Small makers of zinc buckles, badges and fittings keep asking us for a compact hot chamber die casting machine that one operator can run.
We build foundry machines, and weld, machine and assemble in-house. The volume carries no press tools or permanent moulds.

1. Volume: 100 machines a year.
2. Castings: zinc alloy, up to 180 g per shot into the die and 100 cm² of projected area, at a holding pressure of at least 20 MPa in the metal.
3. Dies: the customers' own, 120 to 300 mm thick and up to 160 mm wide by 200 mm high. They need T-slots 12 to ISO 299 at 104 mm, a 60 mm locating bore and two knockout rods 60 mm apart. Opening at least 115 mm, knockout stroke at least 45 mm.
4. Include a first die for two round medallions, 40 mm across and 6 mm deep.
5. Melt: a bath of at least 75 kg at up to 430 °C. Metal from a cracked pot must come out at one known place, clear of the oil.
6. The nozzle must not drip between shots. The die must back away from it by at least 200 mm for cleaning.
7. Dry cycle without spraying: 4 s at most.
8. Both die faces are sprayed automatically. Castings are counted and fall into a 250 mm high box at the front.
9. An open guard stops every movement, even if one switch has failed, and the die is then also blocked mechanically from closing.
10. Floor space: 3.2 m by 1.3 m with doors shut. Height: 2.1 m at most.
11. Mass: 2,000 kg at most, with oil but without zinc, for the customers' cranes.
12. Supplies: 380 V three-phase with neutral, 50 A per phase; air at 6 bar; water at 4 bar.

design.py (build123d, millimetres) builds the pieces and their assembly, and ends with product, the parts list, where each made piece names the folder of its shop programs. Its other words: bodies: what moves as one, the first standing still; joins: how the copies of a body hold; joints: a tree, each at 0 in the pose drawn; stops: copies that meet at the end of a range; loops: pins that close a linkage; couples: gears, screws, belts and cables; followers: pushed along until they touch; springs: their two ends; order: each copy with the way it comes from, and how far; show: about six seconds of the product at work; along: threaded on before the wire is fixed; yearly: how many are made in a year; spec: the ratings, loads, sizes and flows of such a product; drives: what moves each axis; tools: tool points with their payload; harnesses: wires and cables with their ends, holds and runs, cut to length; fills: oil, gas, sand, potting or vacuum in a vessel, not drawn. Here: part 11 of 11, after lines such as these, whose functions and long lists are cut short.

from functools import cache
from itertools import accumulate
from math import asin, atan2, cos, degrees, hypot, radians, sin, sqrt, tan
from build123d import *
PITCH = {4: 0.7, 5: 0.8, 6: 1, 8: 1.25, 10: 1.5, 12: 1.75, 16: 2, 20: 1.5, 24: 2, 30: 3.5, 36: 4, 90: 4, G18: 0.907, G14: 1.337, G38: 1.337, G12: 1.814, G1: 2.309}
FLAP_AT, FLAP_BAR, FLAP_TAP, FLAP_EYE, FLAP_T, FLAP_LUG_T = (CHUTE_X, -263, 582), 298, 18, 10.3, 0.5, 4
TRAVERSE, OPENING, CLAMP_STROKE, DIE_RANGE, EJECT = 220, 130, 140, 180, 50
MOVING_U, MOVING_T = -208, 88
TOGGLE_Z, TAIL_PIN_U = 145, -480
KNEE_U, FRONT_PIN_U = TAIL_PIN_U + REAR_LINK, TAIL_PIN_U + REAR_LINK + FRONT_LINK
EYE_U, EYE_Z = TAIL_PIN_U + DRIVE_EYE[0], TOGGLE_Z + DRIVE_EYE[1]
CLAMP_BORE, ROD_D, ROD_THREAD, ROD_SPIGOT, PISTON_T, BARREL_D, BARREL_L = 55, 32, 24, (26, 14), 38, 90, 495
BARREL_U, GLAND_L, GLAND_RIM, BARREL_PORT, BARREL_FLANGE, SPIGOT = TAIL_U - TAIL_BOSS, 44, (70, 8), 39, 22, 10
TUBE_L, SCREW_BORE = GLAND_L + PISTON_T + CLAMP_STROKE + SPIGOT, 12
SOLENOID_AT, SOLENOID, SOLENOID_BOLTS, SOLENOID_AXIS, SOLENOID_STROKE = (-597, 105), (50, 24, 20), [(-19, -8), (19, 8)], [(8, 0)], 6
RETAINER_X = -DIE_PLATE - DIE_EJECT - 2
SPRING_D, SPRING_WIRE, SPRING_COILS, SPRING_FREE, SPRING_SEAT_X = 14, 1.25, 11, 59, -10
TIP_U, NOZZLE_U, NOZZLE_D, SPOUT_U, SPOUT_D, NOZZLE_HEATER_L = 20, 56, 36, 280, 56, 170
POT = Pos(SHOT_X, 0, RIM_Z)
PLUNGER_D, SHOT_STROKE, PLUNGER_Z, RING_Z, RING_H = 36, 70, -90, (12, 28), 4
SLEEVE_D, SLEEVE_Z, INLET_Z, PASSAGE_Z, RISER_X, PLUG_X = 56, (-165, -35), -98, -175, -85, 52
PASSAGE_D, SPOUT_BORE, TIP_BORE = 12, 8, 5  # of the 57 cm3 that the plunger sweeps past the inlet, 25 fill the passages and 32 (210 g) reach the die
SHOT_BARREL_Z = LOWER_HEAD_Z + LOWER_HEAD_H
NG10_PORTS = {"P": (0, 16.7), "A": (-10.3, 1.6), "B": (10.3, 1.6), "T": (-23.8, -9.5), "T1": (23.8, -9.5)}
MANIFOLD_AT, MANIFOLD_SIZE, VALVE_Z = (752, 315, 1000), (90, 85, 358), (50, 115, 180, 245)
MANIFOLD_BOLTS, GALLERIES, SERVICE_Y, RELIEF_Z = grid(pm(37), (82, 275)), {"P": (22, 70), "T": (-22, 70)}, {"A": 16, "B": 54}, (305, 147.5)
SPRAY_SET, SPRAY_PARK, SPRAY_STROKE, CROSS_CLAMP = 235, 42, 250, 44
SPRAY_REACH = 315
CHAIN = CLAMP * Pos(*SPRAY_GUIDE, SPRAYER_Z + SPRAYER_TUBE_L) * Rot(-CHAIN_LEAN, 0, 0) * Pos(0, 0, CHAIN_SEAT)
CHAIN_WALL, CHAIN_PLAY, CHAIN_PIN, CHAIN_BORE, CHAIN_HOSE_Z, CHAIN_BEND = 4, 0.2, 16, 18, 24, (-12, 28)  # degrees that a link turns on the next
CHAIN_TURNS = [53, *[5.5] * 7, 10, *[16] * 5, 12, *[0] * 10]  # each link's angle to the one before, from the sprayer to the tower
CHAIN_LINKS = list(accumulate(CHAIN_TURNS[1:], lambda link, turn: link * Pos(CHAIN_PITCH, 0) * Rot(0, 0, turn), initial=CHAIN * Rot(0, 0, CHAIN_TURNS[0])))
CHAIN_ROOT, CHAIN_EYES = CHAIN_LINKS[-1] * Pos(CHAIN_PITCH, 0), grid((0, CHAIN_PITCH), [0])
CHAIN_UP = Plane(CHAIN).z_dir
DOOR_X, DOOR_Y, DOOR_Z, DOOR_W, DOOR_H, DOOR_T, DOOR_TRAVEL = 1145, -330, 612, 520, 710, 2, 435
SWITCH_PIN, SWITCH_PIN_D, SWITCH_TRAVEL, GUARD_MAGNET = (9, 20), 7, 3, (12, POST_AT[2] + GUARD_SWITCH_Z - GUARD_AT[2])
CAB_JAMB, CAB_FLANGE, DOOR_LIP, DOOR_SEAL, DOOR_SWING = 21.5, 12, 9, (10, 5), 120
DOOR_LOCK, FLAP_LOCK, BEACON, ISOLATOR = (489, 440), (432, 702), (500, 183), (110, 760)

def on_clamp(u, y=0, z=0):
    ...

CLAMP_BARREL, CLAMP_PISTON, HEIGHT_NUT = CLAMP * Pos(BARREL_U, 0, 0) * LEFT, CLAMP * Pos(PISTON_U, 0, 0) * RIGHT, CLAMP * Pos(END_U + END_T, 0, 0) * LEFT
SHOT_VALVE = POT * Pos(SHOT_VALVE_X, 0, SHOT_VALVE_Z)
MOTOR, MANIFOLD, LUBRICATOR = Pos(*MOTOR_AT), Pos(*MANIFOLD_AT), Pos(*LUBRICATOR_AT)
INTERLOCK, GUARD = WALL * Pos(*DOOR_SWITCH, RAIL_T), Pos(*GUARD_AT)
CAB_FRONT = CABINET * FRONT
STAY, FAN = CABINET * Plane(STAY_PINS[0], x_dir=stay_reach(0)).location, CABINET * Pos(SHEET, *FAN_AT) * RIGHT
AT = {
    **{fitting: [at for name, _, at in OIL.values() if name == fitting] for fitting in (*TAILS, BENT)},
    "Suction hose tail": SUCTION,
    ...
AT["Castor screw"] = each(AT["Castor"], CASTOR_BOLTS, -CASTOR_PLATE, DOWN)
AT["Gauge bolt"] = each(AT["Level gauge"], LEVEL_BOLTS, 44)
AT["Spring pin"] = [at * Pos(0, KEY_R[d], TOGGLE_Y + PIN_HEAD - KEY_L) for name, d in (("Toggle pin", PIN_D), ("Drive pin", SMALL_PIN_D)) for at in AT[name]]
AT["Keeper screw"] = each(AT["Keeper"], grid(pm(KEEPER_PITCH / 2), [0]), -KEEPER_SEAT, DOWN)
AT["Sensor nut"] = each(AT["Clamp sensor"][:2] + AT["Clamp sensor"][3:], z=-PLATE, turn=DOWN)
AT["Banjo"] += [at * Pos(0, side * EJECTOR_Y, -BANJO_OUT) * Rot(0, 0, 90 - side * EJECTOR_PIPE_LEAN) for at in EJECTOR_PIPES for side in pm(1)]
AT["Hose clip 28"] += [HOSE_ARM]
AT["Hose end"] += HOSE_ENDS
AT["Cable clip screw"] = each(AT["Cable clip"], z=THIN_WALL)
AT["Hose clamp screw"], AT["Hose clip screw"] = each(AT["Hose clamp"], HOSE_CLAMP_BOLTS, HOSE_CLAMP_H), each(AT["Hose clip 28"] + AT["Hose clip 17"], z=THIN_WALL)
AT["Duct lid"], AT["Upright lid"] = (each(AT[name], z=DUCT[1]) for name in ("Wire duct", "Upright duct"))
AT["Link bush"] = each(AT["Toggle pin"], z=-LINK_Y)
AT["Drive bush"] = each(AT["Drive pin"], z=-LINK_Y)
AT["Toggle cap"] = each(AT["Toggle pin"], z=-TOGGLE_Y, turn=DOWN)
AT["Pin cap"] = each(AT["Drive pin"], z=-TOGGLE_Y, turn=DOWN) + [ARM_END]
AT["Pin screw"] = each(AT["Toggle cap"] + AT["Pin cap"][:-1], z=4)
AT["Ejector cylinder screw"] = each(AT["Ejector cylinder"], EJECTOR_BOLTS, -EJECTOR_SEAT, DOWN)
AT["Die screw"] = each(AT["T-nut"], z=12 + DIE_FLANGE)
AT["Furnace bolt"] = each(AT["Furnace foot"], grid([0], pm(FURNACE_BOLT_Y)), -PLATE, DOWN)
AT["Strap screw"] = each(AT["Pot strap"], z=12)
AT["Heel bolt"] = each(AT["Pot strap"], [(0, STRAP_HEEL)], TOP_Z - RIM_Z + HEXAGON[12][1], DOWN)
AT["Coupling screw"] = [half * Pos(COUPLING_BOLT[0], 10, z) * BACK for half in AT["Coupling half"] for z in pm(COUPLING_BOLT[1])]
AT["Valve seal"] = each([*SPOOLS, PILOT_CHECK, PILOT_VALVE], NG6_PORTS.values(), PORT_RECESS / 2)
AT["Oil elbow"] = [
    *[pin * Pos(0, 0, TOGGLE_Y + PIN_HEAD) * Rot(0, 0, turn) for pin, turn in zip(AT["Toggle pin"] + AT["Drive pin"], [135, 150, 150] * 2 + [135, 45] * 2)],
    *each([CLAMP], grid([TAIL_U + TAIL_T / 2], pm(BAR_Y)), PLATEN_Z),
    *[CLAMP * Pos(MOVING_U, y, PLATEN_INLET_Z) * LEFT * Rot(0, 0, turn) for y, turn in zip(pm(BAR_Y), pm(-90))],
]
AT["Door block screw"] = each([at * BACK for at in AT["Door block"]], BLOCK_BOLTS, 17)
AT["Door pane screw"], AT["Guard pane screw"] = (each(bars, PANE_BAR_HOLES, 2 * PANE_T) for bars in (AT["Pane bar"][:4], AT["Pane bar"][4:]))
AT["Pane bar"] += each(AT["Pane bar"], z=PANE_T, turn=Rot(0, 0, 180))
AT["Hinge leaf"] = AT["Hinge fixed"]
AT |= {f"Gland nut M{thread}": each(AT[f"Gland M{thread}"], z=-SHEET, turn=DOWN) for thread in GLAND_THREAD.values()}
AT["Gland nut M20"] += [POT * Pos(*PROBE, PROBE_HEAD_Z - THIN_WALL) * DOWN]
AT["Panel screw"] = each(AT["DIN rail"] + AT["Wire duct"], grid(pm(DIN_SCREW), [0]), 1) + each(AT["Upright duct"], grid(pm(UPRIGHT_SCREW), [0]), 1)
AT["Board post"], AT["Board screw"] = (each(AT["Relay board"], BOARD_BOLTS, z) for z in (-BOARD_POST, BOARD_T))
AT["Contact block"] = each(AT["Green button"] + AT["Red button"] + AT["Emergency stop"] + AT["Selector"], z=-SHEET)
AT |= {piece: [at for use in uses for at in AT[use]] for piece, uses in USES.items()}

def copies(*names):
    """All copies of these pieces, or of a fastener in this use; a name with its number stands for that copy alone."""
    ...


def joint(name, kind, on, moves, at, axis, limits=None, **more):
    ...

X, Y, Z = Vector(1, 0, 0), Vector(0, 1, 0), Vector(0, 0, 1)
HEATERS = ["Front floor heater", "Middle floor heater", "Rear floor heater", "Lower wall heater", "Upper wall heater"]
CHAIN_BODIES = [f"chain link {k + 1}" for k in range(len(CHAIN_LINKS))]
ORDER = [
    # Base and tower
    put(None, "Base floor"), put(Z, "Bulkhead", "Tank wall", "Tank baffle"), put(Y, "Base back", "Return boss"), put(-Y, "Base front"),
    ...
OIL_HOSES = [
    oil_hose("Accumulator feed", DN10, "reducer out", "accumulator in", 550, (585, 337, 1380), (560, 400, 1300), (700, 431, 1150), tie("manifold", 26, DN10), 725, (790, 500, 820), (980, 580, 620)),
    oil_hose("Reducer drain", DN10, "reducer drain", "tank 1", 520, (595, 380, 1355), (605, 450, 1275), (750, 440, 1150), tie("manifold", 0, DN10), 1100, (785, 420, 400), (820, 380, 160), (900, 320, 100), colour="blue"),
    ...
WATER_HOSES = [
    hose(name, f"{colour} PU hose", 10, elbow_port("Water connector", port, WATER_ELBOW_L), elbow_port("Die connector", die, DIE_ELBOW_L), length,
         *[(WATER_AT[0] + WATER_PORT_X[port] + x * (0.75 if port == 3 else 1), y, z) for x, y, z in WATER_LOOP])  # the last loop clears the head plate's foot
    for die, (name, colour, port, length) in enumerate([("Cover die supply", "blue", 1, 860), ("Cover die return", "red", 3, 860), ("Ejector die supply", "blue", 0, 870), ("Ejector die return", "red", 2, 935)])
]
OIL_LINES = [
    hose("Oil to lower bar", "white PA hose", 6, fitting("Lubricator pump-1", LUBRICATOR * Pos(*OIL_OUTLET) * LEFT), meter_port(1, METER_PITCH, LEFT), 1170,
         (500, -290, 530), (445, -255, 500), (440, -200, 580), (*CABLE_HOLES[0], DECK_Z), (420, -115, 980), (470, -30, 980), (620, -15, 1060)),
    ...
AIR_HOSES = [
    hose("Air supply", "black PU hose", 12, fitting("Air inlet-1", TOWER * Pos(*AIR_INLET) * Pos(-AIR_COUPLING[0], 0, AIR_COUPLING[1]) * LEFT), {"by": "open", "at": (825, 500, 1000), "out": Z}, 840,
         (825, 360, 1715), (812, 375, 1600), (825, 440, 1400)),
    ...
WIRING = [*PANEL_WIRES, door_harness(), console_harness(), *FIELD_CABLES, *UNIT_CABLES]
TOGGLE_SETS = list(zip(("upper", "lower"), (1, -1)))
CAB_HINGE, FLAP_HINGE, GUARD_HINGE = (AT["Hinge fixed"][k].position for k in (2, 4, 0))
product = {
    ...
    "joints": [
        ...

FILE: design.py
        # The energy chain follows the sprayer
        joint("chain root", "hinge", "frame", CHAIN_BODIES[-1], CHAIN_ROOT.position, CHAIN_UP),
        *[joint(f"chain pin {k}", "hinge", CHAIN_BODIES[k], CHAIN_BODIES[k - 1], CHAIN_LINKS[k].position, -CHAIN_UP, [turn - CHAIN_TURNS[k] for turn in CHAIN_BEND], limp=True)
          for k in range(len(CHAIN_LINKS) - 1, 0, -1)],
        joint("door", "slide", "frame", "door", AT["Door block"][0].position, -X, [0, DOOR_TRAVEL]),  # its magnet keeps it shut, without touching
        joint("door switch", "slide", "frame", "switch plunger", (INTERLOCK * Pos(-30, *SWITCH_PIN)).position, -X, [0, SWITCH_TRAVEL]),
        joint("rear guard", "hinge", "frame", "rear guard", GUARD_HINGE, Z, [0, 110]),
        joint("chute flap", "hinge", "frame", "chute flap", FLAP_AT, -X, [0, 25], holds_by="load"),
        joint("cabinet door", "hinge", "frame", "cabinet door", CAB_HINGE, -Z, [0, DOOR_SWING], after={"door lock": 90}),
        joint("door stay", "hinge", "cabinet door", "door stay", STAY.position, Z),
        joint("door lock", "hinge", "cabinet door", "door cam", (CAB_FRONT * Pos(*DOOR_LOCK)).position, Y, [0, 90]),
        joint("window flap", "hinge", "cabinet door", "window flap", FLAP_HINGE, -Z, [0, 180], after={"flap lock": 90}),
        joint("flap lock", "hinge", "window flap", "flap cam", (CAB_FRONT * Pos(*FLAP_LOCK)).position, Y, [0, 90]),
    ],
    "loops": [
        *[{"between": [f"{name} front link", "platen"], "at": on_clamp(FRONT_PIN_U, 0, side * TOGGLE_Z), "axis": Y} for name, side in TOGGLE_SETS],
        *[{"between": [f"{name} drive link", f"{name} rear links"], "at": on_clamp(EYE_U, 0, side * EYE_Z), "axis": Y} for name, side in TOGGLE_SETS],
        {"between": [CHAIN_BODIES[0], "sprayer"], "at": CHAIN.position, "axis": CHAIN_UP},
        {"between": ["door stay", "frame"], "type": "slot", "at": AT["Stay pin"][1].position, "axis": Z, "along": Plane(STAY).x_dir},
    ],
    "couples": [{"follows": "height nut", "drive": "die height", "ratio": 360 / PITCH[BARREL_D], "between": ["Height nut-1", "Height screw-1"]}],
    "followers": [{"joint": "door switch", "between": ["Switch plunger-1", "Door block-4"], "toward": 1},
                  {"joint": "safety pawl", "between": ["Safety pawl-1", "Solenoid plunger-1"], "toward": 1},
                  {"joint": "die pins", "between": ["Pin plate-1", "Knockout rod-1"], "toward": -1}],
    "springs": [{"copy": copy, "from": ["die pins", at.position], "to": ["platen", (at * Pos(0, 0, SPRING_SEAT_X - RETAINER_X)).position]} for copy, at in zip(copies("Return spring"), AT["Return spring"])],
    "stops": [
        {"joint": "die pins", "at": 0, "between": ["Pin plate-1", "Plate guide-1"]},
        {"joint": "rear guard", "at": 0, "between": ["Rear guard-1", "Guard catch-1"]},
        {"joint": "cabinet door", "at": DOOR_SWING, "between": copies("Door stay", "Stay pin-2")},
        {"joint": "door", "at": 0, "between": ["Sliding door-1", "Door rail-1"]},
        {"joint": "door", "at": DOOR_TRAVEL, "between": ["Sliding door-1", "Door buffer-1"]},
        {"joint": "sprayer setting", "at": -SPRAY_PARK, "between": ["Arm socket-1", "Cross clamp-1"]},
        {"joint": "sprayer setting", "at": SPRAY_REACH, "between": ["Pin cap-5", "Cross clamp-1"]},
    ],
    # Forces at 80 bar of oil and 6 bar of air; the traverse and the ejector each have two cylinders.
    # Each is the working stroke's; on the way back the traverse gives 20 kN, the clamp 12.6, the ejector 12.2 and the shot 16.2
    "drives": [
        {"joint": "traverse", "by": ["Contact cylinder-1", "Contact rod-1"], "rated": 14000, "peak": 14000, "speed": 100},
        {"joint": "clamp stroke", "by": ["Clamp barrel-1", "Clamp piston-1"], "rated": 19000, "peak": 19000, "speed": 250},
        {"joint": "ejector", "by": ["Ejector cylinder-2", "Ejector rod-2"], "rated": 20000, "peak": 20000, "speed": 200},
        {"joint": "shot", "by": ["Shot barrel-1", "Shot piston-1"], "rated": 22600, "peak": 22600, "speed": 700},
        {"joint": "spray", "by": ["Air cylinder-1", "Air rod-1"], "rated": 410, "peak": 480, "speed": 500},
        {"joint": "pawl solenoid", "by": ["Pawl solenoid-1", "Solenoid plunger-1"], "rated": 5, "peak": 12, "speed": 100},
        {"joint": "pump", "by": ["Motor case-1", "Motor shaft-1"], "rated": 49, "peak": 110, "speed": 8640},
    ],
    "tools": [{"on": "Moving platen-1", "at": on_clamp(MOVING_U + MOVING_T), "payload_kg": 45}],
    # Pump motor, 7.5 kW: breaker, contactor and overload relay.
    # Five bath heaters, 2 kW each, wired in the heater box: breaker, bath relay under the first heat controller, and contactor under the PLC.
    # The PLC drops it if the probe's second element passes 450 C, or if full power brings no rise.
    # Nozzle heater, 1.2 kW, and spout and riser heaters, 1 and 0.8 kW: a breaker, an ammeter and a heater relay each, under the second heat controller and the PLC.
    # Valve coils, contactors and lubricator, 24 V: a 6 A breaker, and PLC outputs through the relay boards. PLC, screen, safety relays and sensors: a 2 A breaker.
    # The emergency stop drops the first safety relay and with it net RUN; an open door or guard drops the second and net SAFE, which feeds every movement.
    # Door and guard each have two switches, one in each channel of that relay; the key switches are forced open.
    # Without SAFE the sprayer's valve vents both its lines, and the air lock valve stops the head.
    # SAFE also holds the safety pawl up. The PLC loads the pump for each movement, and until the pressure switch finds the accumulator charged.
    # It closes the die only with the ejector back and the spray head up, shoots only with the die locked and on the nozzle, and opens or breaks only with the plunger up.
    # Die protection: from sensor NEAR to sensor MET the valve relay switches the low-pressure valve in, and the die closes on 10 bar at a third of the speed.
    # Full pressure returns only at MET; if that doesn't come within a second and a half, the PLC opens the die, ends the cycle and lights the beacon.
    "harnesses": OIL_HOSES + WATER_HOSES + OIL_LINES + AIR_HOSES + WIRING,
    "fills": [{"in": "Base floor-1", "of": "fire-resistant ester oil", "litres": 180}],
    "order": [step for steps in ORDER for step in steps],
    "show": [
        {"move": {"sprayer setting": SPRAY_SET, "traverse": 0, "pump": 720}, "seconds": 0.6},
        {"move": {"shot": SHOT_STROKE}, "seconds": 0.3},
        {"move": {"shot": 0}, "seconds": 0.4},
        {"move": {"clamp stroke": CLAMP_STROKE}, "seconds": 0.6},
        {"move": {"ejector": EJECT, "chute flap": 25}, "seconds": 0.3},
        {"move": {"ejector": 0, "chute flap": 0}, "seconds": 0.3},
        {"move": {"spray": SPRAY_STROKE}, "seconds": 0.5},
        {"move": {"spray": 0}, "seconds": 0.5},
        {"move": {"sprayer setting": 0, "traverse": TRAVERSE}, "seconds": 1},
        {"move": {"door": DOOR_TRAVEL, "pawl solenoid": SOLENOID_STROKE}, "seconds": 0.6},
        {"move": {"door": 0, "pawl solenoid": 0}, "seconds": 0.6},
        {"move": {"sprayer setting": 0, "traverse": 0, "clamp stroke": 0}, "seconds": 1},
    ],
    "spec": {
        "size": [2610, 1100, 1875],
        "grams": 1560000,
        "volts": 380,
        "watts": 20800,
        "hot": {**dict.fromkeys(copies(*HEATERS), 480), **dict.fromkeys(copies("Nozzle heater", "Spout heater", "Riser heater"), 450)},
        "flows": [
            {"of": "zinc", "bar": 220, "in": (POT * Pos(0, -44, INLET_Z)).position, "out": on_clamp(TIP_U + 20), "bore": TIP_BORE},
            {"of": "oil", "bar": 80, "in": (CLAMP_BARREL * Pos(0, 0, BARREL_L + 40)).position, "out": (CLAMP_BARREL * Pos(0, 0, TUBE_L - SPIGOT + 2)).position, "bore": 5},
            {"of": "oil", "bar": 80, "in": (SHOT_VALVE * Pos(*NG10_PORTS["B"], -4)).position, "out": (POT * Pos(19, 0, SHOT_BARREL_Z)).position, "bore": 5},
            *[{"of": "water", "bar": 4, "in": (first * Pos(0, 0, 15)).position, "out": (last * Pos(0, 0, 15)).position, "bore": 6} for first, last in (AT["Die connector"][:2], AT["Die connector"][2:])],
            {"of": "oil", "bar": 80, "in": (MANIFOLD * Pos(*GALLERIES["P"], 20)).position, "out": (MANIFOLD * Pos(*GALLERIES["P"], MANIFOLD_SIZE[2] - 10)).position, "bore": 10},
        ],
        "mates": [["Fixed platen-1", "T-slot 12"], ["Moving platen-1", "T-slot 12"], ["Manifold-1", "NG6 subplate"], ["Upper head-1", "NG10 subplate"], ["Hose block-1", "G1/2 port"]],
        "work": [
            {"drive": "clamp stroke", "by": "fluid", "out": "die opening", "travel": OPENING, "newtons": 250000, "rated": 19000},  # the locking force, asked only when the toggles are all but straight
            {"drive": "clamp stroke", "by": "fluid", "out": "die opening", "travel": OPENING, "newtons": 5000, "rated": 19000},  # moving platen and die
        ],
        "loads": [{"in": "Clamp barrel-1", "bar": 80}, {"in": "Shot barrel-1", "bar": 80}, {"in": "Nozzle-1", "bar": 220}],
    },
}
